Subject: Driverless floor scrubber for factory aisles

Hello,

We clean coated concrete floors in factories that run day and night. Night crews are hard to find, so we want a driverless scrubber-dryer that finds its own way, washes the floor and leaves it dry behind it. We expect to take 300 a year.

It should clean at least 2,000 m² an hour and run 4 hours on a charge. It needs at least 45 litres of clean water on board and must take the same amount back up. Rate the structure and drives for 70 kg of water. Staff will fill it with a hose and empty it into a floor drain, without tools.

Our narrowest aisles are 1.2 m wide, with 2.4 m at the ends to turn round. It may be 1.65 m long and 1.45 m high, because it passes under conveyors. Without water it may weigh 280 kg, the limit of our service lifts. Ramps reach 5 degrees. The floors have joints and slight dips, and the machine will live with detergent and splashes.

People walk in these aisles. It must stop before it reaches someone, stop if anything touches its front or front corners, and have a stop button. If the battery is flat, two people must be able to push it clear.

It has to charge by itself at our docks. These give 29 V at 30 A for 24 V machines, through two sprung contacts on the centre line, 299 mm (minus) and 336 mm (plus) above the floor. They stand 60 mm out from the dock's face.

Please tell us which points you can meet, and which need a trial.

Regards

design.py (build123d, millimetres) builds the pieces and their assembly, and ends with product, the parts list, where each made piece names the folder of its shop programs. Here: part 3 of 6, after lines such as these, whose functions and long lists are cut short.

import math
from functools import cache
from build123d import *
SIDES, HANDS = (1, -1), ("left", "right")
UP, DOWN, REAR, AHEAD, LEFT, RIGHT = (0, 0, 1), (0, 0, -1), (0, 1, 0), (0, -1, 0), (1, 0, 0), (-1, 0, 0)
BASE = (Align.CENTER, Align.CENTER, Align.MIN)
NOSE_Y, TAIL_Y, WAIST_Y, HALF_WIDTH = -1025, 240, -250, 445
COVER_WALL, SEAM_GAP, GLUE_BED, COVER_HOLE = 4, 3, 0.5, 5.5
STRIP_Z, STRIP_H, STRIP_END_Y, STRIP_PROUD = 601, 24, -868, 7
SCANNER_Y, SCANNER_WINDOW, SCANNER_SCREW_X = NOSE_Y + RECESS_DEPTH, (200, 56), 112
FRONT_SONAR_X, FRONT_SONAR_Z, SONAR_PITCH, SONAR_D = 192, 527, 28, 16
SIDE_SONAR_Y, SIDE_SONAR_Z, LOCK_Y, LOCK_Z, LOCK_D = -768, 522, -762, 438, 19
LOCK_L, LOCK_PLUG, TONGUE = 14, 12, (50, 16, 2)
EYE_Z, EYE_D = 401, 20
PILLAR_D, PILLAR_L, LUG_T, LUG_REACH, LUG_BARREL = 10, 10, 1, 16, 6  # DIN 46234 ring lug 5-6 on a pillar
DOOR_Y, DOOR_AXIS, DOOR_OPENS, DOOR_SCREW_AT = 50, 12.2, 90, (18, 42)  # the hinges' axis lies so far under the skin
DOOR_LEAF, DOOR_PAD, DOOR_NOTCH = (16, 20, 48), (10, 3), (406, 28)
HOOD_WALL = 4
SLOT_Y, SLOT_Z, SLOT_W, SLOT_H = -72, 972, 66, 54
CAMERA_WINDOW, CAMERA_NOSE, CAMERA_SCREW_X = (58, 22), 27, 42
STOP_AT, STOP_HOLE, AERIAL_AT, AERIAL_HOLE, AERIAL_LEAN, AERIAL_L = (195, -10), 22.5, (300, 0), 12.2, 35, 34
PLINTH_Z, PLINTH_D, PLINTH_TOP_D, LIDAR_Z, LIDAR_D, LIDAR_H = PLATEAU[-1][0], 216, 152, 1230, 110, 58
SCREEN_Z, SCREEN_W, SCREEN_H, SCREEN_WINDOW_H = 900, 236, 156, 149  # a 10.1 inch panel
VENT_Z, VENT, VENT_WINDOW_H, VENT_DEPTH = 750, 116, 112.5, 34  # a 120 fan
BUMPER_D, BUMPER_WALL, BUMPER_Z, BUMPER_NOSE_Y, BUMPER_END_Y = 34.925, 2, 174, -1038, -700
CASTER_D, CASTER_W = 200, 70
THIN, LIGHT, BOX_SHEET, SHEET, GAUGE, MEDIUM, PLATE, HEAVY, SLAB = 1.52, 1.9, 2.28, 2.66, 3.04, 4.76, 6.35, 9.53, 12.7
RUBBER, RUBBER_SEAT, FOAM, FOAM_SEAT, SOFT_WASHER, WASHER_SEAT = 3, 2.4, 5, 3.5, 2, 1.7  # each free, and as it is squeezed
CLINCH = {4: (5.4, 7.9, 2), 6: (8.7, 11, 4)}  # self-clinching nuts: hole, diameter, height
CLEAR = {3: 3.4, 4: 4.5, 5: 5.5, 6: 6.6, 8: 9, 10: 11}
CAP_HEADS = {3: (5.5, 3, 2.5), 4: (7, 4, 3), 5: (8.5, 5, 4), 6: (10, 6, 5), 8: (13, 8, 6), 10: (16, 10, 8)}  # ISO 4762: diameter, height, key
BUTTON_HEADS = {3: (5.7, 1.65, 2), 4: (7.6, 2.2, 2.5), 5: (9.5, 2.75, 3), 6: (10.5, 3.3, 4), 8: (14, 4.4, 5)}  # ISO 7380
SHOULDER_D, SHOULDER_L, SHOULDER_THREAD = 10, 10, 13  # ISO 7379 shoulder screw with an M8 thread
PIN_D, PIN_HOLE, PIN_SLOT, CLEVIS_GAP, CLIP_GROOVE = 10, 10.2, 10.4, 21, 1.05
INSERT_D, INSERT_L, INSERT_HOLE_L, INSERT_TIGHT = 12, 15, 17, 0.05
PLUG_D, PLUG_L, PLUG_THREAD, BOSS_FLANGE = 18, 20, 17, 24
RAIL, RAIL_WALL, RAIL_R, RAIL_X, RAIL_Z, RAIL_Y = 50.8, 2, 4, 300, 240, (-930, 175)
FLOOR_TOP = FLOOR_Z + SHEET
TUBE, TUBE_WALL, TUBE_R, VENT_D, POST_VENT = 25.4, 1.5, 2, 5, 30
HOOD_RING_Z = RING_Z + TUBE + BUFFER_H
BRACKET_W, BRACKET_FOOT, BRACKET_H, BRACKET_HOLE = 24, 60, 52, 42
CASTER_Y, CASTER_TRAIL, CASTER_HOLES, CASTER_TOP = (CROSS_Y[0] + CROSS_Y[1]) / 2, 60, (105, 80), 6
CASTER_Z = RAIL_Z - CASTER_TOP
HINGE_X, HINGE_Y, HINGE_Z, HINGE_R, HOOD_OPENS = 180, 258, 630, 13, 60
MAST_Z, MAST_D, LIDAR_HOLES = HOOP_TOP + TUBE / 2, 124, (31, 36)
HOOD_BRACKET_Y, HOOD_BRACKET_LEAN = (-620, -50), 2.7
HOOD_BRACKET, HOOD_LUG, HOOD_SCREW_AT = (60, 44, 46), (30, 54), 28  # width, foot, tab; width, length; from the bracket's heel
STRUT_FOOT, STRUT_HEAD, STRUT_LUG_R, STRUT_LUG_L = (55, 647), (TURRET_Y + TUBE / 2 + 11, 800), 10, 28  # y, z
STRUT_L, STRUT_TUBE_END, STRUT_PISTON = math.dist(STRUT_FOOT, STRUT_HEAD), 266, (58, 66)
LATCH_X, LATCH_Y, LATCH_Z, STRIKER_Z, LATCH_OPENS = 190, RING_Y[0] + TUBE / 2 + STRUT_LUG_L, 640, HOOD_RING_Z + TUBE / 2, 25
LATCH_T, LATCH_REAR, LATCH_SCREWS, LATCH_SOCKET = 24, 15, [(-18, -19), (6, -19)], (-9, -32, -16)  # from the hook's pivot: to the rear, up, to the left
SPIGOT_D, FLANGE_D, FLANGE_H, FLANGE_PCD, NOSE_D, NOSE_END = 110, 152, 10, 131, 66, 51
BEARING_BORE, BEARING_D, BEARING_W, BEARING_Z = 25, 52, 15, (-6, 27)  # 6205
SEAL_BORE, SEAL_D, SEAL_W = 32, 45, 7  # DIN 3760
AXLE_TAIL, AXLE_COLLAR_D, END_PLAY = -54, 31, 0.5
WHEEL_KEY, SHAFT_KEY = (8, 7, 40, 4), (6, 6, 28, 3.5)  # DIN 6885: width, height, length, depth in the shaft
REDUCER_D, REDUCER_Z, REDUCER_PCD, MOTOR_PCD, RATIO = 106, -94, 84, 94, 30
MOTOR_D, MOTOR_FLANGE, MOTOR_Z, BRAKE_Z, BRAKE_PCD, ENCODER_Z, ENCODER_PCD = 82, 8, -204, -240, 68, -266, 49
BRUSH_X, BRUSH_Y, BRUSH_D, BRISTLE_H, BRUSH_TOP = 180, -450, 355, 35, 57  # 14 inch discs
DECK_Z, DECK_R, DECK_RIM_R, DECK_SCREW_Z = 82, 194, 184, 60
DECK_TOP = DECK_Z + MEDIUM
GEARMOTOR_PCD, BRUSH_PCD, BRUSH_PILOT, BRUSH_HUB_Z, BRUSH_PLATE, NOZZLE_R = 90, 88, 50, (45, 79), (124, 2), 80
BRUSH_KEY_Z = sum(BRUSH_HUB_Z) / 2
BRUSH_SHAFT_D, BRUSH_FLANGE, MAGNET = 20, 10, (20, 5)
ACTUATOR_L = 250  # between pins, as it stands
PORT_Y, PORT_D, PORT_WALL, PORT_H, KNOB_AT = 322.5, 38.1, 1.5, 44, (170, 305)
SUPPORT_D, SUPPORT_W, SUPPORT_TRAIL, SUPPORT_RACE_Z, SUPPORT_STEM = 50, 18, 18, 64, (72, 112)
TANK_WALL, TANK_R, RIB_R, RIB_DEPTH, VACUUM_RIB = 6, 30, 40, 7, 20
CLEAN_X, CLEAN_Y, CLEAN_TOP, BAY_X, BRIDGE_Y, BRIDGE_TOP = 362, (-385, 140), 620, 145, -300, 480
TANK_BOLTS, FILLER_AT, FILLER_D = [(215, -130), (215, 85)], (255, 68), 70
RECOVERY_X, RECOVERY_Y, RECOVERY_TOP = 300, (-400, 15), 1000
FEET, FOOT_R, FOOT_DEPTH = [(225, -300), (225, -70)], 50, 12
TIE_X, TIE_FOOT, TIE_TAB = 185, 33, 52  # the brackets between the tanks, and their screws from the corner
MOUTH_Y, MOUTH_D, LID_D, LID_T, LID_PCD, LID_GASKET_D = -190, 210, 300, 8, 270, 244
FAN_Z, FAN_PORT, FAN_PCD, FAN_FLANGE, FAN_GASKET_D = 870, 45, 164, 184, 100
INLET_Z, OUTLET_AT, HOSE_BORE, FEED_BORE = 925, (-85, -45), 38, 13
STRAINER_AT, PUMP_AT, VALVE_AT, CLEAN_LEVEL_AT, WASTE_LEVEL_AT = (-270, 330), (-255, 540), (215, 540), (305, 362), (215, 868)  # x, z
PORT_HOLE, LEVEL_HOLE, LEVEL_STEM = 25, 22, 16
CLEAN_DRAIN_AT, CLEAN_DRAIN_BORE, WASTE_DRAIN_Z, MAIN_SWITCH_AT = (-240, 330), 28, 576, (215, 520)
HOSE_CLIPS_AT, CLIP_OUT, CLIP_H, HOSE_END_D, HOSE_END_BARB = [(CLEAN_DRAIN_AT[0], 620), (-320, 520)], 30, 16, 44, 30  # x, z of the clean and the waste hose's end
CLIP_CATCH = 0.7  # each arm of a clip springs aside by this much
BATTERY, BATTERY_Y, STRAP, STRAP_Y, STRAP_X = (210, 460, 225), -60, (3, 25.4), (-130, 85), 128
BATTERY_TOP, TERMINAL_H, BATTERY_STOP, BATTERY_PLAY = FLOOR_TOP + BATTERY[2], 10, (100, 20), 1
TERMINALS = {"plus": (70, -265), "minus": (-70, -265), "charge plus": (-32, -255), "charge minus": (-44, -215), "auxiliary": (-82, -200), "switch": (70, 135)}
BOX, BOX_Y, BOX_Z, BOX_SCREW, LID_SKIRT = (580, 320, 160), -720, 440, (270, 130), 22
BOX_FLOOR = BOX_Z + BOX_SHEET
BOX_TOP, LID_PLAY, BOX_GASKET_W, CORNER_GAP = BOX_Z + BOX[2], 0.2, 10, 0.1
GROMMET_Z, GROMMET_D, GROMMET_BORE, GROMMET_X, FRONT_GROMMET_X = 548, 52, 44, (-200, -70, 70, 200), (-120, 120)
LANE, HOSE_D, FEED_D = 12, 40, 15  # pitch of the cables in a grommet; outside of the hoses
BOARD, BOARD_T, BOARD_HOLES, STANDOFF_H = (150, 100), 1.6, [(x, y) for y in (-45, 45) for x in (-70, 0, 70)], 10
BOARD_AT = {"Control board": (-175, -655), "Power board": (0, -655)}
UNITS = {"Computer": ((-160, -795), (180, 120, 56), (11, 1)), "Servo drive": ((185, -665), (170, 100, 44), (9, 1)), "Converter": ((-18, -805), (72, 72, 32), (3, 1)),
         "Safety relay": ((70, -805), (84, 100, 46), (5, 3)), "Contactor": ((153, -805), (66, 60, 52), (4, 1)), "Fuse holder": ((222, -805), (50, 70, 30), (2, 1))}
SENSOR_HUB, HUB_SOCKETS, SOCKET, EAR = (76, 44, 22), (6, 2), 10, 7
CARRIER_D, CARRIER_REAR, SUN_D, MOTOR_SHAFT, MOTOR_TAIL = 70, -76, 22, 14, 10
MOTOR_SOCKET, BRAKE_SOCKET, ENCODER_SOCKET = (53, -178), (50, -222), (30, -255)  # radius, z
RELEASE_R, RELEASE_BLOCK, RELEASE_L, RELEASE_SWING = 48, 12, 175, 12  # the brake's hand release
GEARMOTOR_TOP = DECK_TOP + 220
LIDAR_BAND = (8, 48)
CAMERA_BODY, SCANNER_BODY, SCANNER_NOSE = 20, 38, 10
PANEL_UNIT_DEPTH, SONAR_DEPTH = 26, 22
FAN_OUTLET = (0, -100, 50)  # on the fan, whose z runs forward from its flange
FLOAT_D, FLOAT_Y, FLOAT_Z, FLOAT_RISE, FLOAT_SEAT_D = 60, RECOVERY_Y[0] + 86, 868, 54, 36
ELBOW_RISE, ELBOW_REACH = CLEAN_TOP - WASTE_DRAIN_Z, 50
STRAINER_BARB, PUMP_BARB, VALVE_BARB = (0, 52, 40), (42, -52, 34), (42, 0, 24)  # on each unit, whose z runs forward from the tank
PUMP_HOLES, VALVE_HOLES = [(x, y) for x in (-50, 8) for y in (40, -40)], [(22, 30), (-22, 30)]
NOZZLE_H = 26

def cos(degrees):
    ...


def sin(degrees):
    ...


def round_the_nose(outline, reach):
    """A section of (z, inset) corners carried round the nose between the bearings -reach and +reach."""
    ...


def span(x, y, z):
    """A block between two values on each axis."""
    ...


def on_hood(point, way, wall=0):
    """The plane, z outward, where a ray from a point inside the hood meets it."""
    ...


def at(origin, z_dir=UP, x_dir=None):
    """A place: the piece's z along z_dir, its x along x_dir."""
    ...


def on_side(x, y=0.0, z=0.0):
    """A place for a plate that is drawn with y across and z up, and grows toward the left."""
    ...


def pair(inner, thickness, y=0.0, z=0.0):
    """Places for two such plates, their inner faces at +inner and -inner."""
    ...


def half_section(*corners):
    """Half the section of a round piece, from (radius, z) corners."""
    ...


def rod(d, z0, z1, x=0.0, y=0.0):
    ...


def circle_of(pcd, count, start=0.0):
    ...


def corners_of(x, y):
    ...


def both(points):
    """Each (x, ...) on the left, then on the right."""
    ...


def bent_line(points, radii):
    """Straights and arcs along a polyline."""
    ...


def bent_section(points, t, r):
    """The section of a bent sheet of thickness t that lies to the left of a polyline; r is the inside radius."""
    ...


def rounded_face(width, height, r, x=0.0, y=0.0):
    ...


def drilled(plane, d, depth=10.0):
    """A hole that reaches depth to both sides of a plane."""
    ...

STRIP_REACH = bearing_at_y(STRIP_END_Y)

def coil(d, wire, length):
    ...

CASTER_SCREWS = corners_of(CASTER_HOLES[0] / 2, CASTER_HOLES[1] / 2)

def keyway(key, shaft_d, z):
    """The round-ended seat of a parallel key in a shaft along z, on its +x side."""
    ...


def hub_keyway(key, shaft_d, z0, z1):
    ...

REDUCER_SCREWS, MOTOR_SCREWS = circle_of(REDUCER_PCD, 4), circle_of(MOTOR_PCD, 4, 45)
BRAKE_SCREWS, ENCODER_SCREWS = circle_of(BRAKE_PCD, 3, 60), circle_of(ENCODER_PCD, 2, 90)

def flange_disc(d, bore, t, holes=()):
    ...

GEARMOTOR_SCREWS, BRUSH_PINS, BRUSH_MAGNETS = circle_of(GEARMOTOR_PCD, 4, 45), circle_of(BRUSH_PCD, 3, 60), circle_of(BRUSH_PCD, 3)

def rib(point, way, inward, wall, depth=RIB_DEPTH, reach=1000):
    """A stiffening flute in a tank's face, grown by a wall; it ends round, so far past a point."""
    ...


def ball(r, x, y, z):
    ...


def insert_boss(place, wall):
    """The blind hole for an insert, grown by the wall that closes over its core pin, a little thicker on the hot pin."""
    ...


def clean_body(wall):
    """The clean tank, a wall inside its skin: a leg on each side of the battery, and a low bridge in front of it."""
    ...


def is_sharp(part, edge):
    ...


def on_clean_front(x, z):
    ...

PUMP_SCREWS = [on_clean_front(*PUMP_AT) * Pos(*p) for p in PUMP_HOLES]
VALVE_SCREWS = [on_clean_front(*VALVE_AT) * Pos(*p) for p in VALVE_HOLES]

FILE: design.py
TIE_FEET = [at((s * TIE_X, RECOVERY_Y[1] + TIE_FOOT, CLEAN_TOP)) for s in SIDES]
TANK_SCREWS = [at((x, y, FLOOR_TOP), DOWN) for x, y in both(TANK_BOLTS)]
CLEAN_INSERTS = TANK_SCREWS + PUMP_SCREWS + VALVE_SCREWS + TIE_FEET
CLEAN_DRAIN = at((CLEAN_DRAIN_AT[0], CLEAN_Y[1], CLEAN_DRAIN_AT[1]), REAR)


def clean_holes():
    return [(on_clean_front(*STRAINER_AT), PORT_HOLE), (CLEAN_DRAIN, PORT_HOLE), (on_clean_front(*CLEAN_LEVEL_AT), LEVEL_HOLE)]


def make_clean_tank():
    """Each leg has its own vented filler, or the far one would hold its air."""
    with BuildPart() as tank:
        add(clean_body(0))
        add(clean_body(TANK_WALL), mode=Mode.SUBTRACT)
        add([drilled(p, d) for p, d in clean_holes()] + [drilled(at((*p, CLEAN_TOP)), FILLER_D) for p in both([FILLER_AT])], mode=Mode.SUBTRACT)
    return tank.part


@cache
def recovery_body(wall):
    """The recovery tank, a wall inside its skin; its four round feet nest in the clean tank, and deep flutes bear the fan's vacuum."""
    front, rear = RECOVERY_Y
    with BuildPart() as tank:
        add(span((wall - RECOVERY_X, RECOVERY_X - wall), (front + wall, rear - wall), (CLEAN_TOP + wall, RECOVERY_TOP - wall)))
        fillet(tank.edges(), TANK_R - wall)
        flutes = [rib((s * RECOVERY_X, y, CLEAN_TOP), UP, (-s, 0, 0), wall, VACUUM_RIB) for s in SIDES for y in (-265, -120)]
        flutes += [rib((s * 130, y, CLEAN_TOP), UP, (0, way, 0), wall, VACUUM_RIB) for s in SIDES for y, way in ((front, 1), (rear, -1))]
        add(flutes, mode=Mode.SUBTRACT)
        add([rib((s * 220, 0, RECOVERY_TOP), REAR, DOWN, wall, VACUUM_RIB) for s in SIDES], mode=Mode.SUBTRACT)
        add(rib((0, OUTLET_AT[1], CLEAN_TOP), REAR, UP, wall, VACUUM_RIB, -20), mode=Mode.SUBTRACT)  # water drains round its end
        fillet([e for e in tank.edges() if is_sharp(tank.part, e)], 2 * TANK_WALL - wall)
        add([ball(FOOT_R - wall, x, y, CLEAN_TOP + FOOT_R - FOOT_DEPTH) & span((-500, 500), (-500, 500), (CLEAN_TOP - FOOT_DEPTH + 3 + wall, CLEAN_TOP + wall + 1)) for x, y in both(FEET)])
        add([insert_boss(place, wall) for place in TIE_TABS], mode=Mode.SUBTRACT)
    return tank.part


FAN = at((0, RECOVERY_Y[0], FAN_Z), AHEAD)
FAN_HOLES, LID_HOLES = circle_of(FAN_PCD, 4, 45), circle_of(LID_PCD, 3, 90)
FAN_SCREWS = [FAN * Pos(*p) for p in FAN_HOLES]
LID_SCREWS = [at((x, MOUTH_Y + y, RECOVERY_TOP)) for x, y in LID_HOLES]
INLET, OUTLET = at((0, RECOVERY_Y[1], INLET_Z), REAR, DOWN), at((*OUTLET_AT, CLEAN_TOP), DOWN, REAR)
TIE_TABS = [at((s * TIE_X, RECOVERY_Y[1], CLEAN_TOP + TIE_TAB), REAR) for s in SIDES]
WASTE_LEVEL = at((WASTE_LEVEL_AT[0], RECOVERY_Y[0], WASTE_LEVEL_AT[1]), AHEAD)


def recovery_holes():
    return [(p, PLUG_D) for p in FAN_SCREWS + LID_SCREWS] + [(FAN, FAN_PORT), (INLET, FAN_PORT), (OUTLET, FAN_PORT), (WASTE_LEVEL, LEVEL_HOLE)]


def make_recovery_tank():
    with BuildPart() as tank:
        add(recovery_body(0))
        add(recovery_body(TANK_WALL), mode=Mode.SUBTRACT)
        add([drilled(p, d) for p, d in recovery_holes()] + [drilled(at((0, MOUTH_Y, RECOVERY_TOP)), MOUTH_D)], mode=Mode.SUBTRACT)
    return tank.part


def make_tank_bracket():
    """Ties the recovery tank down. Its corner lies on the x axis; the slots take up the tanks' shrinkage."""
    with BuildPart() as bracket:
        extrude(Plane.YZ * bent_section([(0, TIE_TAB + 14), (0, 0), (TIE_FOOT + 14, 0)], SHEET, SHEET), amount=BRACKET_W / 2, both=True)
        for place in (at((0, TIE_FOOT, 0), UP, REAR), at((0, 0, TIE_TAB), REAR, UP)):
            with BuildSketch(Plane(place)):
                SlotCenterToCenter(5, CLEAR[6])
            extrude(amount=SHEET, mode=Mode.SUBTRACT)
    return bracket.part


def make_tank_lid():
    return flange_disc(LID_D, 0, LID_T, LID_HOLES)


def make_lid_gasket():
    return flange_disc(LID_GASKET_D, MOUTH_D, FOAM)


def make_fan_gasket():
    return flange_disc(FAN_GASKET_D, FAN_PORT, FOAM)


# ================================================================ battery straps, electronics box and boards
def strap_line():
    """The middle of the flat bar, from foot to foot: x across, y up."""
    t, x = STRAP[0], BATTERY[0] / 2 + STRAP[0] + 1.5
    side = [(STRAP_X + 12, t / 2), (x, t / 2), (x, BATTERY[2] + FOAM_SEAT + t / 2)]
    return bent_line([*side, *((-u, v) for u, v in side[::-1])], [2 * t] * 4)


def make_battery_strap():
    with BuildPart() as strap:
        sweep(Plane((STRAP_X + 12, STRAP[0] / 2, 0), x_dir=REAR, z_dir=(-1, 0, 0)) * Face.make_rect(*STRAP), Wire(strap_line()))
        add([drilled(at((s * STRAP_X, 0, 0), REAR), CLINCH[6][0], 5) for s in SIDES], mode=Mode.SUBTRACT)
    return strap.part


def make_strap_pad():
    with BuildPart() as pad:
        extrude(rounded_face(BATTERY[0] - 20, STRAP[1] - 1, 3), amount=FOAM)
    return pad.part


def tray(length, width, height, t):
    """A sheet with four flanges bent up, which meet edge to edge for a corner weld; the sizes are outside."""
    with BuildPart() as pan:
        for plane, across, along in ((Plane.XZ, length, width), (Plane.YZ, width, length)):
            section = bent_section([(-across / 2, height), (-across / 2, 0), (across / 2, 0), (across / 2, height)], t, t)
            extrude(plane * section, amount=along / 2 - 2 * t - 1, both=True)
            reach = along / 2 - t - CORNER_GAP
            add([plane * span((s * across / 2, s * (across / 2 - t)), (2 * t + 1, height), (-reach, reach)) for s in SIDES])
    return pan.part


def unit_screws(name):
    (x, y), (_, width, _), _ = UNITS[name]
    return [(x, y + s * (width / 2 + EAR)) for s in SIDES]


STANDOFFS = [(x + u, y + v) for x, y in BOARD_AT.values() for u, v in BOARD_HOLES]
BOX_SCREWS = [(x, BOX_Y + y) for x, y in corners_of(*BOX_SCREW)]
GROMMETS = [at((x, BOX_Y + BOX[1] / 2, GROMMET_Z), REAR) for x in GROMMET_X] + [at((x, BOX_Y - BOX[1] / 2, GROMMET_Z), AHEAD) for x in FRONT_GROMMET_X]
BOX_LID_SCREWS = [at((s * BOX[0] / 2, BOX_Y + y, BOX_TOP - 12), (s, 0, 0)) for s in SIDES for y in (-60, 80)]


def make_electronics_box():  # the TIG beads that close its corners and their reliefs are not drawn
    with BuildPart() as box:
        with Locations((0, BOX_Y, BOX_Z)):
            add(tray(*BOX, BOX_SHEET))
        floor = [(p, CLINCH[4][0]) for name in UNITS for p in unit_screws(name)] + [(p, 4.2) for p in STANDOFFS] + [(p, CLEAR[6]) for p in BOX_SCREWS]
        add([rod(d, BOX_Z, BOX_FLOOR, *p) for p, d in floor], mode=Mode.SUBTRACT)
        add([drilled(p, GROMMET_D, 5) for p in GROMMETS] + [drilled(p, CLINCH[4][0], 5) for p in BOX_LID_SCREWS], mode=Mode.SUBTRACT)
    return box.part


def make_box_lid():
    with BuildPart() as lid:
        with Locations(at((0, BOX_Y, BOX_TOP + FOAM_SEAT + THIN), DOWN)):
            add(tray(BOX[0] + 2 * THIN, BOX[1] + 2 * (THIN + LID_PLAY), LID_SKIRT + FOAM_SEAT + THIN, THIN))
        add([drilled(p, CLEAR[4], 5) for p in BOX_LID_SCREWS], mode=Mode.SUBTRACT)
    return lid.part


def make_box_gasket():
    """Stuck into the lid, which presses it onto the box's rim."""
    length, width = BOX[0] - 1, BOX[1] - 1
    with BuildPart() as gasket:
        with BuildSketch():
            RectangleRounded(length, width, 2)
            RectangleRounded(length - 2 * BOX_GASKET_W, width - 2 * BOX_GASKET_W, 5, mode=Mode.SUBTRACT)
        extrude(amount=FOAM)
    return gasket.part


def bare_board():
    with BuildPart() as board:
        with BuildSketch():
            Rectangle(*BOARD)
            with Locations(*BOARD_HOLES):
                Circle(1.6, mode=Mode.SUBTRACT)
        extrude(amount=BOARD_T)
    return board.part


def make_control_board():
    """Processor, CAN port, two actuator bridges, and switches for pump, valve and light."""
    return bare_board()


def make_power_board():
    """Soft-start switches with current sensing, for both brush motors and the fan."""
    return bare_board()


# ================================================================ standard parts
def hexagon(across, z0, z1):
    with BuildPart() as prism:
        with BuildSketch(Plane.XY.offset(z0)):
            RegularPolygon(across / 2, 6, major_radius=False)
        extrude(amount=z1 - z0)
    return prism.part


def stepped(*steps, bore=0.0):
    """A round piece from (diameter, from z, to z) steps."""
    with BuildPart() as piece:
        add([rod(*step) for step in steps])
        if bore:
            add(rod(bore, -500, 500), mode=Mode.SUBTRACT)
    return piece.part


def cap_screw(d, length):
    head, height, key = CAP_HEADS[d]
    with BuildPart() as screw:
        revolve(half_section((0, -length), (d / 2 - 0.5, -length), (d / 2, 0.5 - length), (d / 2, 0), (head / 2, 0), (head / 2, 0.9 * height), (head / 2 - 0.1 * height, height), (0, height)), Axis.Z)
        add(hexagon(key, 0.45 * height, height), mode=Mode.SUBTRACT)
    return screw.part


def button_screw(d, length):
    head, height, key = BUTTON_HEADS[d]
    with BuildPart() as screw:
        revolve(half_section((0, -length), (d / 2 - 0.5, -length), (d / 2, 0.5 - length), (d / 2, 0), (head / 2, 0), (head / 2, 0.15 * height), (0.42 * head, 0.55 * height), (0.24 * head, height), (0, height)), Axis.Z)
        add(hexagon(key, 0.4 * height, height), mode=Mode.SUBTRACT)
    return screw.part


def tapping_screw(length):
    with BuildPart() as screw:
        revolve(half_section((0, -length), (0.3, -length), (1.45, 2.3 - length), (1.45, 0), (2.75, 0), (2.75, 1.4), (1.6, 2.4), (0, 2.4)), Axis.Z)
    return screw.part


def shoulder_screw(length):
    """ISO 7379; z = 0 is the shoulder's seat."""
    with BuildPart() as screw:
        add(stepped((8, -SHOULDER_THREAD, 0), (SHOULDER_D - 0.03, 0, length), (16, length, length + 7)))
        add(hexagon(5, length + 3, length + 7), mode=Mode.SUBTRACT)
    return screw.part


def nut(d, across, height):
    with BuildPart() as piece:
        add(hexagon(across, 0, height))
        add(rod(d, 0, height), mode=Mode.SUBTRACT)
    return piece.part


def clinch_nut(d):
    hole, across, height = CLINCH[d]
    return stepped((hole, -0.9, 0), (across, 0, height), bore=d)


def o_ring(bore, cord):
    with BuildPart() as piece:
        Torus((bore + cord) / 2, cord / 2)
    return piece.part


def make_pin_clip():
    with BuildPart() as clip:
        add(coil(16, 4, 1))
        add(span((0, 9), (-3.3, 3.3), (0, 1)), mode=Mode.SUBTRACT)
    return clip.part


def make_grooved_pin():
    with BuildPart() as pin:
        Cylinder(4, 20, align=BASE)
        chamfer(pin.edges().filter_by(GeomType.CIRCLE), 0.8)
    return pin.part


def parallel_key(key, shaft_d):
    width, height, length, depth = key
    with BuildPart() as piece:
        with BuildSketch(Plane((shaft_d / 2 - depth, 0, 0), x_dir=UP, z_dir=(1, 0, 0))):
            SlotOverall(length - 0.2, width)
        extrude(amount=height)
    return piece.part


def make_tank_insert():  # heat-set into a closed boss, and not moulded in
    """Of brass; z = 0 is the tank's skin, and the wall stays shut behind it."""
    return stepped((INSERT_D + INSERT_TIGHT, -INSERT_L, 0), bore=6)  # its knurls and barbs, 0.4 over the hole, are left off


def make_gasket_boss():
    """Closed at its inner end; z = 0 is the tank's skin. Its flange is spun onto the wall, and is the stop for a foam gasket."""
    with BuildPart() as boss:
        add(stepped((PLUG_D, FOAM_SEAT - PLUG_L, 0), (BOSS_FLANGE, 0, FOAM_SEAT)))
        add(rod(6, FOAM_SEAT - PLUG_THREAD, FOAM_SEAT), mode=Mode.SUBTRACT)
    return boss.part


def star_knob(d, stud, across):
    with BuildPart() as knob:
        add(stepped((d, -stud, 0), (2.5 * d, 0, 14), (across, 14, 28)))
        add([rod(0.36 * across, 14, 28, *p) for p in circle_of(1.16 * across, 5)], mode=Mode.SUBTRACT)
    return knob.part


# ================================================================ bought units unless they are outside
def side_socket(r, z, size):
    return span((r - 16, r), (-size / 2, size / 2), (z - size / 2, z + size / 2))


def make_reducer_case():
    with BuildPart() as case:
        add(stepped((REDUCER_D, REDUCER_Z, -FLANGE_H), (BEARING_D - 0.03, -FLANGE_H, BEARING_Z[0] - END_PLAY), bore=SEAL_D))
        add(rod(CARRIER_D, REDUCER_Z, -14), mode=Mode.SUBTRACT)
        add([rod(6, -FLANGE_H - 14, -FLANGE_H, *p) for p in REDUCER_SCREWS] + [rod(5, REDUCER_Z, REDUCER_Z + 12, *p) for p in MOTOR_SCREWS], mode=Mode.SUBTRACT)
    return case.part


def make_reducer_output():
    with BuildPart() as output:
        add(stepped((CARRIER_D - 0.2, CARRIER_REAR, -14.1), (SEAL_D - 0.2, -14.1, -8.5)))
        add([rod(BEARING_BORE, AXLE_TAIL - 2, 0), hub_keyway(WHEEL_KEY, BEARING_BORE, AXLE_TAIL - 2, 0)], mode=Mode.SUBTRACT)
    return output.part


def make_sun_gear():
    return stepped((SUN_D, REDUCER_Z + 3, CARRIER_REAR - 0.3), bore=MOTOR_SHAFT)


def make_motor_stator():
    with BuildPart() as stator:
        add(stepped((CARRIER_D - 0.05, REDUCER_Z, REDUCER_Z + 2), (REDUCER_D, REDUCER_Z - MOTOR_FLANGE, REDUCER_Z), (MOTOR_D, MOTOR_Z, REDUCER_Z - MOTOR_FLANGE), bore=MOTOR_TAIL + 0.1))
        add(side_socket(*MOTOR_SOCKET, 20))
        add([rod(46, MOTOR_Z + 12, REDUCER_Z - 16), rod(MOTOR_SHAFT + 0.1, REDUCER_Z - 16, 0)], mode=Mode.SUBTRACT)
        add([rod(CLEAR[5], REDUCER_Z - MOTOR_FLANGE, REDUCER_Z, *p) for p in MOTOR_SCREWS] + [rod(4, MOTOR_Z, MOTOR_Z + 12, *p) for p in BRAKE_SCREWS], mode=Mode.SUBTRACT)
    return stator.part


def make_motor_rotor():
    return stepped((MOTOR_TAIL, ENCODER_Z + 6, MOTOR_Z + 12.1), (45, MOTOR_Z + 12.1, REDUCER_Z - 16.1), (MOTOR_SHAFT, REDUCER_Z - 16.1, CARRIER_REAR - 1))


RELEASE = at((-RELEASE_R, 0, BRAKE_SOCKET[1]), REAR)
RELEASE_SEAT = at((-RELEASE_R - RELEASE_BLOCK / 2, 0, BRAKE_SOCKET[1]), (-1, 0, 0))


def make_brake_body():
    with BuildPart() as brake:
        add([rod(MOTOR_D - 2, BRAKE_Z, MOTOR_Z), side_socket(*BRAKE_SOCKET, 12)])
        add([RELEASE * span((-5, 12), (-8, 8), (s * 7.1, s * 11)) for s in SIDES])
        add(drilled(RELEASE, 5.1, 11), mode=Mode.SUBTRACT)
        add([rod(MOTOR_TAIL + 4, BRAKE_Z, MOTOR_Z), rod(56, MOTOR_Z - 8, MOTOR_Z)], mode=Mode.SUBTRACT)
        add([rod(CLEAR[4], BRAKE_Z, MOTOR_Z, *p) for p in BRAKE_SCREWS] + [rod(3, BRAKE_Z, BRAKE_Z + 8, *p) for p in ENCODER_SCREWS], mode=Mode.SUBTRACT)
    return brake.part


def make_brake_release():
    """The brake's own cam: swung over centre, it holds the armature off, so that the robot can be pushed without power."""
    half = RELEASE_BLOCK / 2
    with BuildPart() as cam:
        add([RELEASE * span((-half, half), (-half, half), (-7, 7)), drilled(RELEASE, 5, 11)])
        add(RELEASE_SEAT * rod(6, -10, 0), mode=Mode.SUBTRACT)
    return cam.part


def make_release_handle():
    with BuildPart() as handle:
        add([stepped((6, -9, 0), (8, 0, RELEASE_L - 15)), ball(10, 0, 0, RELEASE_L - 10)])
    return handle.part


def make_brake_disc():
    return stepped((55, MOTOR_Z - 7.8, MOTOR_Z - 0.2), bore=MOTOR_TAIL)


def make_encoder_body():
    with BuildPart() as encoder:
        add([rod(58, BRAKE_Z - 3, BRAKE_Z), rod(40, ENCODER_Z, BRAKE_Z - 3), side_socket(*ENCODER_SOCKET, 10)])
        add([rod(26, ENCODER_Z + 4, BRAKE_Z)] + [rod(CLEAR[3], BRAKE_Z - 3, BRAKE_Z, *p) for p in ENCODER_SCREWS], mode=Mode.SUBTRACT)
    return encoder.part


def make_encoder_disc():
    return stepped((25.6, ENCODER_Z + 7, BRAKE_Z - 6), bore=MOTOR_TAIL - 0.06)


def make_gearmotor_case():
    with BuildPart() as case:
        add(stepped((50, DECK_Z, DECK_TOP), (110, DECK_TOP, DECK_TOP + 70), (102, DECK_TOP + 70, GEARMOTOR_TOP - 24), (106, GEARMOTOR_TOP - 24, GEARMOTOR_TOP), (20, GEARMOTOR_TOP, GEARMOTOR_TOP + SOCKET)))
        add([rod(25.1, DECK_Z, DECK_TOP + 30), rod(70.2, DECK_TOP + 30, DECK_TOP + 50)], mode=Mode.SUBTRACT)
        add([rod(8, DECK_TOP, DECK_TOP + 18, *p) for p in GEARMOTOR_SCREWS], mode=Mode.SUBTRACT)
    return case.part

def make_gearmotor_shaft():
    low, high = BRUSH_HUB_Z
    with BuildPart() as shaft:
        add(stepped((BRUSH_SHAFT_D - 0.03, low + 0.5, high), (25, high, DECK_TOP + 30.1), (70, DECK_TOP + 30.1, DECK_TOP + 49.9)))
        add([keyway(SHAFT_KEY, BRUSH_SHAFT_D, BRUSH_KEY_Z), rod(8, low, low + 18)], mode=Mode.SUBTRACT)
    return shaft.part


def make_brush():
    """Water falls into the ring channel, and runs through six holes to the bristles."""
    r, pilot, seat = BRUSH_D / 2, BRUSH_PILOT / 2 + 0.15, BRUSH_TOP - BRUSH_PLATE[1]
    with BuildPart() as brush:
        revolve(half_section((pilot, BRISTLE_H), (100, BRISTLE_H), (100, 0), (r, 0), (r - 13, BRISTLE_H), (r - 9, BRISTLE_H), (r - 9, BRUSH_TOP - 8), (r - 17, BRUSH_TOP), (NOZZLE_R + 13, BRUSH_TOP),
                             (NOZZLE_R + 10, BRUSH_TOP - 12), (NOZZLE_R - 10, BRUSH_TOP - 12), (NOZZLE_R - 13, seat), (pilot, seat)), Axis.Z)
        add([rod(12, BRISTLE_H, BRUSH_TOP, *p) for p in circle_of(2 * NOZZLE_R, 6)] + [rod(8.3, BRUSH_TOP - 12, BRUSH_TOP, *p) for p in BRUSH_PINS], mode=Mode.SUBTRACT)
    return brush.part


def make_brush_plate():
    d, t = BRUSH_PLATE
    with BuildPart() as plate:
        add(stepped((d, BRUSH_TOP - t, BRUSH_TOP), bore=BRUSH_PILOT + 0.3))
        add([rod(8.3, BRUSH_TOP - t, BRUSH_TOP, *p) for p in BRUSH_PINS], mode=Mode.SUBTRACT)
    return plate.part


def make_actuator_body():
    """z runs from the rear pin to the rod's pin; both pins lie along x."""
    with BuildPart() as body:
        add([at((-10, 0, 0), (1, 0, 0)) * rod(22, 0, 20), span((-10, 10), (-11, 11), (0, 15)), span((-20, 58), (-20, 20), (15, 54)), rod(34, 54, 180), rod(38, 54, 135, 38), rod(12, 135, 143, 38)])
        add([rod(20.1, 56, 180), drilled(at((0, 0, 0), (1, 0, 0)), PIN_HOLE, 11)], mode=Mode.SUBTRACT)
    return body.part


def make_actuator_rod():
    with BuildPart() as piece:
        add(rod(20, 106, ACTUATOR_L + 11))
        add(drilled(at((0, 0, ACTUATOR_L), (1, 0, 0)), PIN_HOLE, 11), mode=Mode.SUBTRACT)
    return piece.part


def stroke(pivot, pin, anchor, degrees):
    """How far a strut or an actuator grows when its lever turns about +x; points are (y, z)."""
    y, z = pin[0] - pivot[0], pin[1] - pivot[1]
    return round(math.dist((pivot[0] + y * cos(degrees) - z * sin(degrees), pivot[1] + y * sin(degrees) + z * cos(degrees)), anchor) - math.dist(pin, anchor), 1)


STRUT_STROKE = stroke((HINGE_Y, HINGE_Z), STRUT_HEAD, STRUT_FOOT, -HOOD_OPENS)


def strut_eye(z):
    return at((0, 0, z), (1, 0, 0)) * stepped((20, -4.9, 4.9), bore=SHOULDER_D + 0.1)


def make_strut_tube():
    with BuildPart() as tube:
        add([strut_eye(0), rod(8, 8, 36), rod(18, 36, STRUT_TUBE_END)])
        add([rod(15.1, 40, STRUT_PISTON[1] + STRUT_STROKE), rod(8.1, 40, STRUT_TUBE_END)], mode=Mode.SUBTRACT)
    return tube.part


def make_strut_rod():
    with BuildPart() as piece:
        add([strut_eye(STRUT_L), rod(15, *STRUT_PISTON), rod(8, STRUT_PISTON[1], STRUT_L - 8)])
    return piece.part


def make_caster_top():
    with BuildPart() as top:
        extrude(Plane.XY.offset(CASTER_Z) * rounded_face(CASTER_HOLES[0] + 30, CASTER_HOLES[1] + 26, 10), amount=CASTER_TOP)
        add(stepped((40, CASTER_Z - 12, CASTER_Z), (56, CASTER_Z - 17, CASTER_Z - 12)))
        add([rod(CLEAR[10], CASTER_Z, RAIL_Z, *p) for p in CASTER_SCREWS], mode=Mode.SUBTRACT)
    return top.part


def make_caster_fork():
    gap, axle = CASTER_W / 2 + 3, (CASTER_TRAIL, CASTER_D / 2)
    with BuildPart() as fork:
        add(stepped((100, CASTER_Z - 22, CASTER_Z - 0.1)))
        add([rod(40.2, CASTER_Z - 12, CASTER_Z), rod(56.2, CASTER_Z - 22, CASTER_Z - 11.9)], mode=Mode.SUBTRACT)
        for place in pair(gap, 6):
            with BuildSketch(Plane(place)):
                Polygon((-26, CASTER_Z - 14), (axle[0] - 18, axle[1] - 8), (axle[0] + 19, axle[1] + 5), (30, CASTER_Z - 14), align=None)
                with Locations(axle):
                    Circle(20)
            extrude(amount=6, dir=(1, 0, 0))
        add(on_side(0, *axle) * (rod(16, -gap, gap) + hexagon(19, gap + 6, gap + 15) + hexagon(19, -gap - 15, -gap - 6)))
    return fork.part


def make_caster_wheel():
    r, half = CASTER_D / 2, CASTER_W / 2
    side = [(8.05, half + 2.8), (25, half + 2.8), (30, 10), (r - 26, 10), (r - 22, half), (r - 8, half), (r, half - 10)]
    with BuildPart() as wheel:
        revolve(half_section(*side, *((u, -v) for u, v in side[::-1])), Axis.Z)
    return wheel.part


def make_support_stem():
    low, high = SUPPORT_STEM
    with BuildPart() as stem:
        add([stepped((18, SUPPORT_RACE_Z - 8, SUPPORT_RACE_Z - 5), (12, SUPPORT_RACE_Z - 5, SUPPORT_RACE_Z), (32, SUPPORT_RACE_Z, low - 5), (8, low, high)), hexagon(13, low - 5, low)])
    return stem.part


def make_support_fork():
    gap, axle, crown = SUPPORT_W / 2 + 2, (SUPPORT_TRAIL, SUPPORT_D / 2), SUPPORT_RACE_Z - 3
    with BuildPart() as fork:
        add(stepped((38, SUPPORT_RACE_Z - 4.9, SUPPORT_RACE_Z - 0.1), bore=12.2))
        for place in pair(gap, 2):
            with BuildSketch(Plane(place)):
                Polygon((-13, crown), (axle[0] - 6, axle[1] - 3), (axle[0] + 6, axle[1] + 2), (13, crown), align=None)
                with Locations(axle):
                    Circle(7)
            extrude(amount=2, dir=(1, 0, 0))
        add(on_side(0, *axle) * rod(6, -gap - 4, gap + 4))
    return fork.part


def make_support_wheel():
    r, half = SUPPORT_D / 2, SUPPORT_W / 2
    side = [(3.05, half + 1.8), (7, half + 1.8), (8, half), (r - 3, half), (r, half - 3)]
    with BuildPart() as wheel:
        revolve(half_section(*side, *((u, -v) for u, v in side[::-1])), Axis.Z)
    return wheel.part


def rubber_stop(d, height, stud):
    """z = 0 is the face that it is screwed onto."""
    return stepped((stud, -stud, 0), (d, 0, height))


def make_battery():
    with BuildPart() as battery:
        extrude(Plane.XY.offset(FLOOR_TOP) * rounded_face(*BATTERY[:2], 10, 0, BATTERY_Y), amount=BATTERY[2])
        chamfer(battery.edges().group_by(Axis.Z)[-1], 3)
        add([rod(18, BATTERY_TOP, BATTERY_TOP + TERMINAL_H, *p) for p in TERMINALS.values()])
    return battery.part


def socket_row(length, sockets):
    columns, rows = sockets
    return [((k - (columns - 1) / 2) * (length - 16) / (columns - 1), (row - (rows - 1) / 2) * 20) for row in range(rows) for k in range(columns)]


def cased_unit(size, sockets, fins=False):
    """A cased unit with two screw ears, and keyed sockets on top."""
    length, width, height = size
    with BuildPart() as unit:
        extrude(rounded_face(length, width, 4), amount=height)
        extrude(rounded_face(24, width + 4 * EAR, 4), amount=2)
        add([rod(CLEAR[4], 0, 2, 0, s * (width / 2 + EAR)) for s in SIDES], mode=Mode.SUBTRACT)
        if fins:
            add([span((-length, length), (s * y, s * (y + 5)), (height - 9, height)) for s in SIDES for y in range(14, width // 2 - 6, 8)], mode=Mode.SUBTRACT)
        add([span((x - 5, x + 5), (y - 6, y + 6), (height, height + SOCKET)) for x, y in socket_row(length, sockets)])
    return unit.part


def boxed(name, fins=False):
    return cased_unit(*UNITS[name][1:], fins=fins)


def grommet(d, bore, t, barb):
    with BuildPart() as piece:
        revolve(half_section((bore / 2, 3), (d / 2 + 3, 3), (d / 2 + 3, 0), (d / 2, 0), (d / 2, -t), (d / 2 + barb, -t), (d / 2 + barb, -t - 1), (d / 2 - 0.5, -t - 4), (bore / 2, -t - 4)), Axis.Z)
    return piece.part


def make_cable_entry():
    """A grommet closed by a rubber wall with nine membranes; each that is pierced stretches round its cable, and the rest stay shut."""
    with BuildPart() as entry:
        add([grommet(GROMMET_D, GROMMET_BORE, BOX_SHEET, 1.5), rod(GROMMET_BORE + 2, 0, 3)])
        add([rod(LANE - 2, 0, 2.5, column * LANE, row * LANE) for column in (-1, 0, 1) for row in (-1, 0, 1)], mode=Mode.SUBTRACT)
    return entry.part


def make_lidar():
    with BuildPart() as lidar:
        add(stepped((16, -10, 0), (LIDAR_D, 0, LIDAR_BAND[0]), (LIDAR_D - 8, *LIDAR_BAND), (LIDAR_D, LIDAR_BAND[1], LIDAR_H)))
        fillet(lidar.edges().filter_by(GeomType.CIRCLE).sort_by(Axis.Z)[-1], 5)
        add([rod(5, 0, LIDAR_BAND[0] + 2, *p) for p in corners_of(*LIDAR_HOLES)], mode=Mode.SUBTRACT)
    return lidar.part


def make_lidar_window():
    return stepped((LIDAR_D - 1, *LIDAR_BAND), bore=LIDAR_D - 8)


def windowed(window, nose, screw_x, body):
    """An optical unit: its window is at z = 0, its two ears at -nose, its body behind them."""
    with BuildPart() as unit:
        extrude(rounded_face(*window, 3 if window[1] < 30 else 10), amount=-nose)
        extrude(Plane.XY.offset(-nose) * rounded_face(2 * screw_x + 10, window[1] + 4, 4), amount=-3)
        extrude(Plane.XY.offset(-nose - 3) * rounded_face(2 * screw_x - 12, window[1] + 4, 4), amount=-body)
        add([rod(3.2, -nose - 3, -nose, s * screw_x) for s in SIDES], mode=Mode.SUBTRACT)
    return unit.part


def make_depth_camera():
    return windowed(CAMERA_WINDOW, CAMERA_NOSE, CAMERA_SCREW_X, CAMERA_BODY)


def make_scanner():
    return windowed(SCANNER_WINDOW, SCANNER_NOSE, SCANNER_SCREW_X, SCANNER_BODY)


def make_side_camera():
    with BuildPart() as camera:
        extrude(rounded_face(SLOT_W - 0.2, SLOT_H - 0.2, 8), amount=-PANEL_UNIT_DEPTH)
        extrude(rounded_face(SLOT_W + 8, SLOT_H + 8, 12), amount=2)
        add(rod(18, 0.5, 2), mode=Mode.SUBTRACT)
    return camera.part


def make_screen():
    with BuildPart() as screen:
        extrude(rounded_face(SCREEN_W - 0.2, SCREEN_H - 0.2, 10), amount=-PANEL_UNIT_DEPTH)
        extrude(rounded_face(SCREEN_W + 14, SCREEN_H + 14, 16), amount=5)
        extrude(Plane.XY.offset(5) * rounded_face(SCREEN_W - 18, SCREEN_H - 20, 2), amount=-1, mode=Mode.SUBTRACT)
    return screen.part


def make_vent_fan():
    """Blows the warm air out of the hood through its louvres; fresh air rises round the floor plate, past the electronics box."""
    with BuildPart() as fan:
        extrude(rounded_face(VENT - 0.4, VENT - 2, 10), amount=-VENT_DEPTH)
        extrude(rounded_face(VENT + 14, VENT + 14, 14), amount=6)
        add(rod(VENT - 8, 3 - VENT_DEPTH, 0), mode=Mode.SUBTRACT)
        add([span((-46, 46), (y - 3, y + 3), (-VENT_DEPTH, 6)) for y in range(-45, 46, 10)], mode=Mode.SUBTRACT)
        add(rod(42, -VENT_DEPTH, -4))
    return fan.part


DOOR_PIN = at((0, 0, -DOOR_AXIS), REAR)


def make_door_hinge():
    """The half that is welded to the frame: x to the rear, z out through the skin. The door's tail meets it when the door is open."""
    width, height, length = DOOR_LEAF
    with BuildPart() as half:
        add([drilled(DOOR_PIN, width, height / 2), DOOR_PIN * span((-width / 2, width / 2), (0, length), (-height / 2, height / 2))])
        add(DOOR_PIN * span((-width, width), (-width, length - 6), (-height / 4 - 0.1, height / 4 + 0.1)), mode=Mode.SUBTRACT)
        add(drilled(DOOR_PIN, 6, height / 2))
    return half.part


def make_door_leaf():
    height, face = DOOR_LEAF[1], -COVER_WALL - 0.2
    with BuildPart() as leaf:
        add([drilled(DOOR_PIN, 14, height / 4), span((-12, 0), (-height / 4, height / 4), (face - 5, face)), span((-DOOR_SCREW_AT[1] - 8, -10), (-height / 2 + 1, height / 2 - 1), (face - 5, face))])
        add([drilled(DOOR_PIN, 6.1), *(rod(4, face - 5, face, -ahead) for ahead in DOOR_SCREW_AT)], mode=Mode.SUBTRACT)
    return leaf.part


def make_latch_body():
    """x runs to the rear, y up; z = 0 is the face that it is screwed on by."""
    with BuildPart() as body:
        add(span((2 - STRUT_LUG_L, LATCH_REAR), (LATCH_SOCKET[1], 12), (-LATCH_T, 0)))
        add([span((-11, LATCH_REAR), (-11, 12), (-8.1, -1.9)), *(rod(CLEAR[5], -LATCH_T, 0, *p) for p in LATCH_SCREWS)], mode=Mode.SUBTRACT)
        add(rod(6, -9, 0))
    return body.part


def make_latch_hook():
    """The striker pushes it back by its ramp, and its spring snaps it over."""
    under, throat = STRIKER_Z - LATCH_Z + SHOULDER_D / 2 + 0.1, SHOULDER_D / 2 + 0.1
    with BuildPart() as hook:
        with BuildSketch(Plane.XY.offset(-8)):
            Circle(9)
            Polygon((8, -3), (14, 18), (14, under + 20), (10, under + 20), (-4, under + 2), (-4, under), (throat, under), (throat, 20), (-6, 5), align=None)
            Circle(3.05, mode=Mode.SUBTRACT)
        extrude(amount=6, dir=UP)
    return hook.part


def make_ring_lug():
    with BuildPart() as lug:
        add([rod(PILLAR_D, 0, LUG_T), span((1 - LUG_REACH, 0), (-2, 2), (0, LUG_T)), on_side(-LUG_REACH, 0, LUG_BARREL / 2 + 0.2) * rod(LUG_BARREL, 0, 8)])
        add(rod(5.3, 0, LUG_T), mode=Mode.SUBTRACT)
    return lug.part


def make_twin_sonar():
    with BuildPart() as sonar:
        with BuildSketch():
            SlotCenterToCenter(SONAR_PITCH, 28)
        extrude(amount=2)
        for s in SIDES:
            add(rod(SONAR_D - 0.2, -SONAR_DEPTH, 0, s * SONAR_PITCH / 2))
            add(Pos(s * SONAR_PITCH / 2, 0, 1) * coil(21, 2.5, 1), mode=Mode.SUBTRACT)
    return sonar.part


def make_round_sensor():
    with BuildPart() as sensor:
        add(stepped((EYE_D - 0.2, -SONAR_DEPTH, 0), (30, 0, 3)))
        add(rod(18, 1, 3), mode=Mode.SUBTRACT)
    return sensor.part


def make_aerial():
    with BuildPart() as aerial:
        add(stepped((12, -14, 0), (22, 0, 8)))
        add(Pos(0, 0, 8) * Rot(-AERIAL_LEAN, 0, 0) * rod(12, -2, AERIAL_L))
    return aerial.part


def make_stop_button():
    with BuildPart() as button:
        add(stepped((22, -44, 0), (30, 0, 14), (16, 14, 22), (44, 22, 38)))
        fillet(button.edges().filter_by(GeomType.CIRCLE).sort_by(Axis.Z)[-1], 10)
    return button.part


def make_lock():
    with BuildPart() as lock:
        add(stepped((LOCK_D - 0.2, -LOCK_L, 0), (24, 0, 3), bore=LOCK_PLUG + 0.1))
        add(rod(LOCK_PLUG + 3.1, 1, 3), mode=Mode.SUBTRACT)
    return lock.part


def make_lock_plug():
    with BuildPart() as plug:
        add([stepped((LOCK_PLUG, -LOCK_L - 0.1, 1.1), (LOCK_PLUG + 3, 1.1, 3)), span((-3, 3), (-3, 3), (-LOCK_L - 0.1 - TONGUE[2], -LOCK_L))])
        add([span((-1, 1), (-5, 5), (0, 3)), rod(4, -LOCK_L - 3, 5 - LOCK_L)], mode=Mode.SUBTRACT)
    return plug.part


def make_lock_tongue():
    """Cranked, to catch behind the front cover's edge."""
    (reach, width, t), root, tip = TONGUE, -LOCK_L - 0.1, -WASHER_SEAT - COVER_WALL - 1
    with BuildPart() as tongue:
        extrude(Plane.XZ * bent_section([(reach, tip), (28, tip), (18, root), (-8, root)], t, t), amount=width / 2, both=True)
        add(span((-3, 3), (-3, 3), (root - t, root)), mode=Mode.SUBTRACT)
    return tongue.part


def make_key_switch():
    with BuildPart() as switch:
        add(stepped((LOCK_D - 0.2, -24, 0), (24, 0, 3)))
        add(span((-1, 1), (-5, 5), (0, 3)), mode=Mode.SUBTRACT)
    return switch.part


def make_light_strip():
    """A diffuser with round ends, bonded round the nose."""
    low, high, length = STRIP_Z - STRIP_H / 2, STRIP_Z + STRIP_H / 2, 2 * (STRIP_END_Y - NOSE_Y)
    with BuildPart() as strip:
        add(round_the_nose([(low - 1, -0.1), (low - 1, 3 - STRIP_PROUD), (low + 5, -STRIP_PROUD), (high - 5, -STRIP_PROUD), (high + 1, 3 - STRIP_PROUD), (high + 1, -0.1)], STRIP_REACH + 3))
        extrude(Plane.YZ * rounded_face(length, STRIP_H, STRIP_H / 2 - 1, STRIP_END_Y - length / 2, STRIP_Z), amount=HALF_WIDTH + STRIP_PROUD, both=True, mode=Mode.INTERSECT)
    return strip.part


def make_bumper_plug():
    """Its three ribs are drawn as they lie in the tube."""
    bore = BUMPER_D - 2 * BUMPER_WALL
    with BuildPart() as plug:
        add(stepped((bore - 3, -16, 0), (BUMPER_D, 0, 5), *((bore + 0.1, z, z + 2.5) for z in (-15, -10, -5))))
        fillet(plug.edges().filter_by(GeomType.CIRCLE).sort_by(Axis.Z)[-1], 4)
    return plug.part


def make_fan():
    with BuildPart() as fan:
        add(stepped((FAN_FLANGE, 0, 4), (145, 4, 105), (96, 105, 185), (16, 185, 185 + SOCKET)))
        outlet = at(FAN_OUTLET, REAR)
        add(outlet * rod(HOSE_BORE, 0, 40))
        add([rod(FAN_PORT, 0, 20), rod(130, 20, 80), outlet * rod(HOSE_BORE - 4, 0, 50)] + [rod(CLEAR[6], 0, 4, *p) for p in FAN_HOLES], mode=Mode.SUBTRACT)
    return fan.part


def make_float_cage():
    """The fan draws through the seat over the ball, and down the duct to the spigot in the tank's wall."""
    wall, seat = RECOVERY_Y[0] + TANK_WALL, FLOAT_Z + FLOAT_RISE + math.sqrt(FLOAT_D**2 - FLOAT_SEAT_D**2) / 2
    floor = FLOAT_Z - FLOAT_D / 2
    with BuildPart() as cage:
        add([span((-28, 28), (wall, wall + 36), (FAN_Z - 28, seat + 26)), span((-28, 28), (wall, FLOAT_Y + 28), (seat, seat + 26)), rod(FLOAT_D + 8, floor - 3, seat + 3, 0, FLOAT_Y), FAN * rod(FAN_PORT, -TANK_WALL, 0)])
        add([span((-25, 25), (wall + 3, wall + 33), (FAN_Z - 25, seat + 23)), span((-25, 25), (wall + 3, FLOAT_Y + 25), (seat + 3, seat + 23)), FAN * rod(FAN_PORT - 5, -12, 0),
             rod(FLOAT_D + 0.6, floor, seat, 0, FLOAT_Y), rod(FLOAT_SEAT_D, seat, seat + 4, 0, FLOAT_Y)], mode=Mode.SUBTRACT)
        add([Pos(0, FLOAT_Y) * Rot(0, 0, a) * span((-40, 40), (-9, 9), (floor + 8, seat - 8)) for a in (45, 135)], mode=Mode.SUBTRACT)
    return cage.part


def make_float():
    with BuildPart() as piece:
        Sphere(FLOAT_D / 2)
    return piece.part


def make_elbow(spigot=TANK_WALL):
    """A spin-weld hose elbow: z out of the tank, the hose toward +x."""
    turn = at((0, 0, ELBOW_RISE), (1, 0, 0))
    with BuildPart() as elbow:
        add([stepped((FAN_PORT, -spigot, 0), (60, 0, 4), (FAN_PORT, 4, ELBOW_RISE + 22)), turn * rod(HOSE_BORE, 0, ELBOW_REACH)])
        add([rod(HOSE_BORE, -spigot, ELBOW_RISE + 19), turn * rod(HOSE_BORE - 4, 0, ELBOW_REACH)], mode=Mode.SUBTRACT)
    return elbow.part


def make_debris_basket():
    """Screwed onto the inlet's spigot inside the tank."""
    with BuildPart() as basket:
        add(stepped((FAN_PORT + 6, -24, 0), (84, -104, -24)))
        add([rod(FAN_PORT, -26, 0), rod(81, -102.5, -25.5)], mode=Mode.SUBTRACT)
        add([Rot(0, 0, a) * span((-50, 50), (-1.5, 1.5), (-96, -32)) for a in range(0, 180, 20)], mode=Mode.SUBTRACT)
    return basket.part


def make_strainer():
    barb = at(STRAINER_BARB, AHEAD)
    with BuildPart() as strainer:
        add([stepped((PORT_HOLE, -TANK_WALL, 0), (40, 0, 4), (28, 4, 22), (52, 22, 84)), barb * rod(FEED_BORE, 0, 30)])
        add([rod(18, -TANK_WALL, 26), rod(46, 26, 80), barb * rod(FEED_BORE - 4, 0, 32)], mode=Mode.SUBTRACT)
    return strainer.part


def make_pump():
    with BuildPart() as pump:
        extrude(rounded_face(130, 100, 8), amount=3)
        add([at((-72, 0, 33), (1, 0, 0)) * rod(60, 0, 90), span((18, 66), (-32, 32), (3, 66)), at((-40, 0, 60), UP) * rod(12, 0, 12)])
        add([at((x, PUMP_BARB[1], PUMP_BARB[2]), REAR) * rod(FEED_BORE, 0, 21) for x in (PUMP_BARB[0] - 14, PUMP_BARB[0] + 14)])
        add([at((x, PUMP_BARB[1], PUMP_BARB[2]), REAR) * rod(FEED_BORE - 4, 0, 50) for x in (PUMP_BARB[0] - 14, PUMP_BARB[0] + 14)] + [rod(44, 22, 46, PUMP_BARB[0])], mode=Mode.SUBTRACT)
        add([rod(CLEAR[6], 0, 3, *p) for p in PUMP_HOLES], mode=Mode.SUBTRACT)
    return pump.part


def make_valve():
    """One inlet at its side, and two outlets below."""
    x, _, z = VALVE_BARB
    with BuildPart() as valve:
        extrude(rounded_face(62, 80, 6), amount=3)
        add([span((-24, 24), (-20, 18), (3, 44)), rod(34, 44, 84), rod(10, 84, 92), at((-x, 0, z), (1, 0, 0)) * rod(FEED_BORE, 0, 20)])
        add([at((s * 13, -42, z), REAR) * rod(FEED_BORE, 0, 24) for s in SIDES])
        add([at((-x, 0, z), (1, 0, 0)) * rod(FEED_BORE - 4, 0, x), rod(34, z - 8, z + 8)] + [at((s * 13, -42, z), REAR) * rod(FEED_BORE - 6, 0, 40) for s in SIDES], mode=Mode.SUBTRACT)
        add([rod(CLEAR[6], 0, 3, *p) for p in VALVE_HOLES], mode=Mode.SUBTRACT)
    return valve.part


def hose_end(bore):
    """A barb, a neck that lies in the clip, and a screw cap."""
    neck = CLIP_H / 2
    with BuildPart() as end:
        add(stepped((bore, -neck - 2 - HOSE_END_BARB, -neck - 2), (HOSE_END_D, -neck - 2, neck), (HOSE_END_D + 6, neck, neck + 18)))
        add(rod(bore - 4, -100, neck + 15), mode=Mode.SUBTRACT)
    return end.part


def make_hose_clip():
    """z runs outward from the rear cover, and y up."""
    with BuildPart() as clip:
        with BuildSketch(Plane.XZ):
            Rectangle(20, CLIP_OUT / 2, align=(Align.CENTER, Align.MIN))
            with Locations((0, CLIP_OUT)):
                Circle(HOSE_END_D / 2 + 3)
                Circle(HOSE_END_D / 2, mode=Mode.SUBTRACT)
                Rectangle(HOSE_END_D - 2 * CLIP_CATCH, HOSE_END_D, align=(Align.CENTER, Align.MIN), mode=Mode.SUBTRACT)
        extrude(amount=CLIP_H / 2, both=True)
        add(rod(5, -11, 0))
    return clip.part


def make_level_switch():
    return stepped((18, -62, -24), (8, -24, -TANK_WALL - 4), (LEVEL_STEM, -TANK_WALL - 4, 3), (28, 3, 6), (10, 6, 16))


def make_filler_cap():
    with BuildPart() as cap:
        add(rod(FILLER_D + 12, 4, 19))
        add([rod(FILLER_D, 4, 14), rod(3, 14, 19)], mode=Mode.SUBTRACT)
    return cap.part


def make_hose_cuff():
    with BuildPart() as cuff:
        add(stepped((48, 0, 50), bore=HOSE_BORE - 4))
        add(rod(0.945 * PORT_D, 0, 32), mode=Mode.SUBTRACT)  # stretched onto the port
    return cuff.part


def make_nozzle():
    with BuildPart() as nozzle:
        add([rod(12, -12, 0), hexagon(17, 0, 6), rod(FEED_BORE, 6, NOZZLE_H)])
        add(rod(7, -12, NOZZLE_H), mode=Mode.SUBTRACT)
    return nozzle.part


# ================================================================ places; left comes before right
def moved(places, x=0.0, y=0.0, z=0.0):
    return [place * Pos(x, y, z) for place in places]


def over(places, points, z=0.0, flip=False):
    """Places at each (x, y) of each place, turned over if flip."""
    return [place * Pos(x, y, z) * Rot(180 * flip, 0, 0) for place in places for x, y in points]


def behind(places, depth):
    """Places for nuts, on the far side of what has this thickness."""
    return over(places, [(0, 0)], -depth, True)


def placed(piece, places):
    return [place * piece for place in places]


def outward(x, y, z):
    """A place on each side, z pointing outward."""
    return [at((s * x, y, z), (s, 0, 0), AHEAD) for s in SIDES]


def inward(x, y, z):
    return [at((s * x, y, z), (-s, 0, 0)) for s in SIDES]


def bracket_behind(plane, depth, foot_up):
    return plane.location * Pos(0, 0, -depth) * Rot(0, 0, 180 * foot_up)


def hood_bracket(side, y):
    seat = HOOD_RING_Z + TUBE + MEDIUM
    inner = on_hood((0, y, seat + HOOD_BRACKET[2] / 2), (side, 0, 0), HOOD_WALL)
    out = Vector(inner.z_dir.X, inner.z_dir.Y).normalized()
    heel = inner.origin + out * (HOOD_BRACKET[2] / 2 * sin(HOOD_BRACKET_LEAN) - 0.4)
    return at((heel.X, heel.Y, seat), UP, out)


def along(a, b):
    """A place at a, z toward b, x toward the left."""
    return at(a, (Vector(b) - Vector(a)).normalized(), (1, 0, 0))
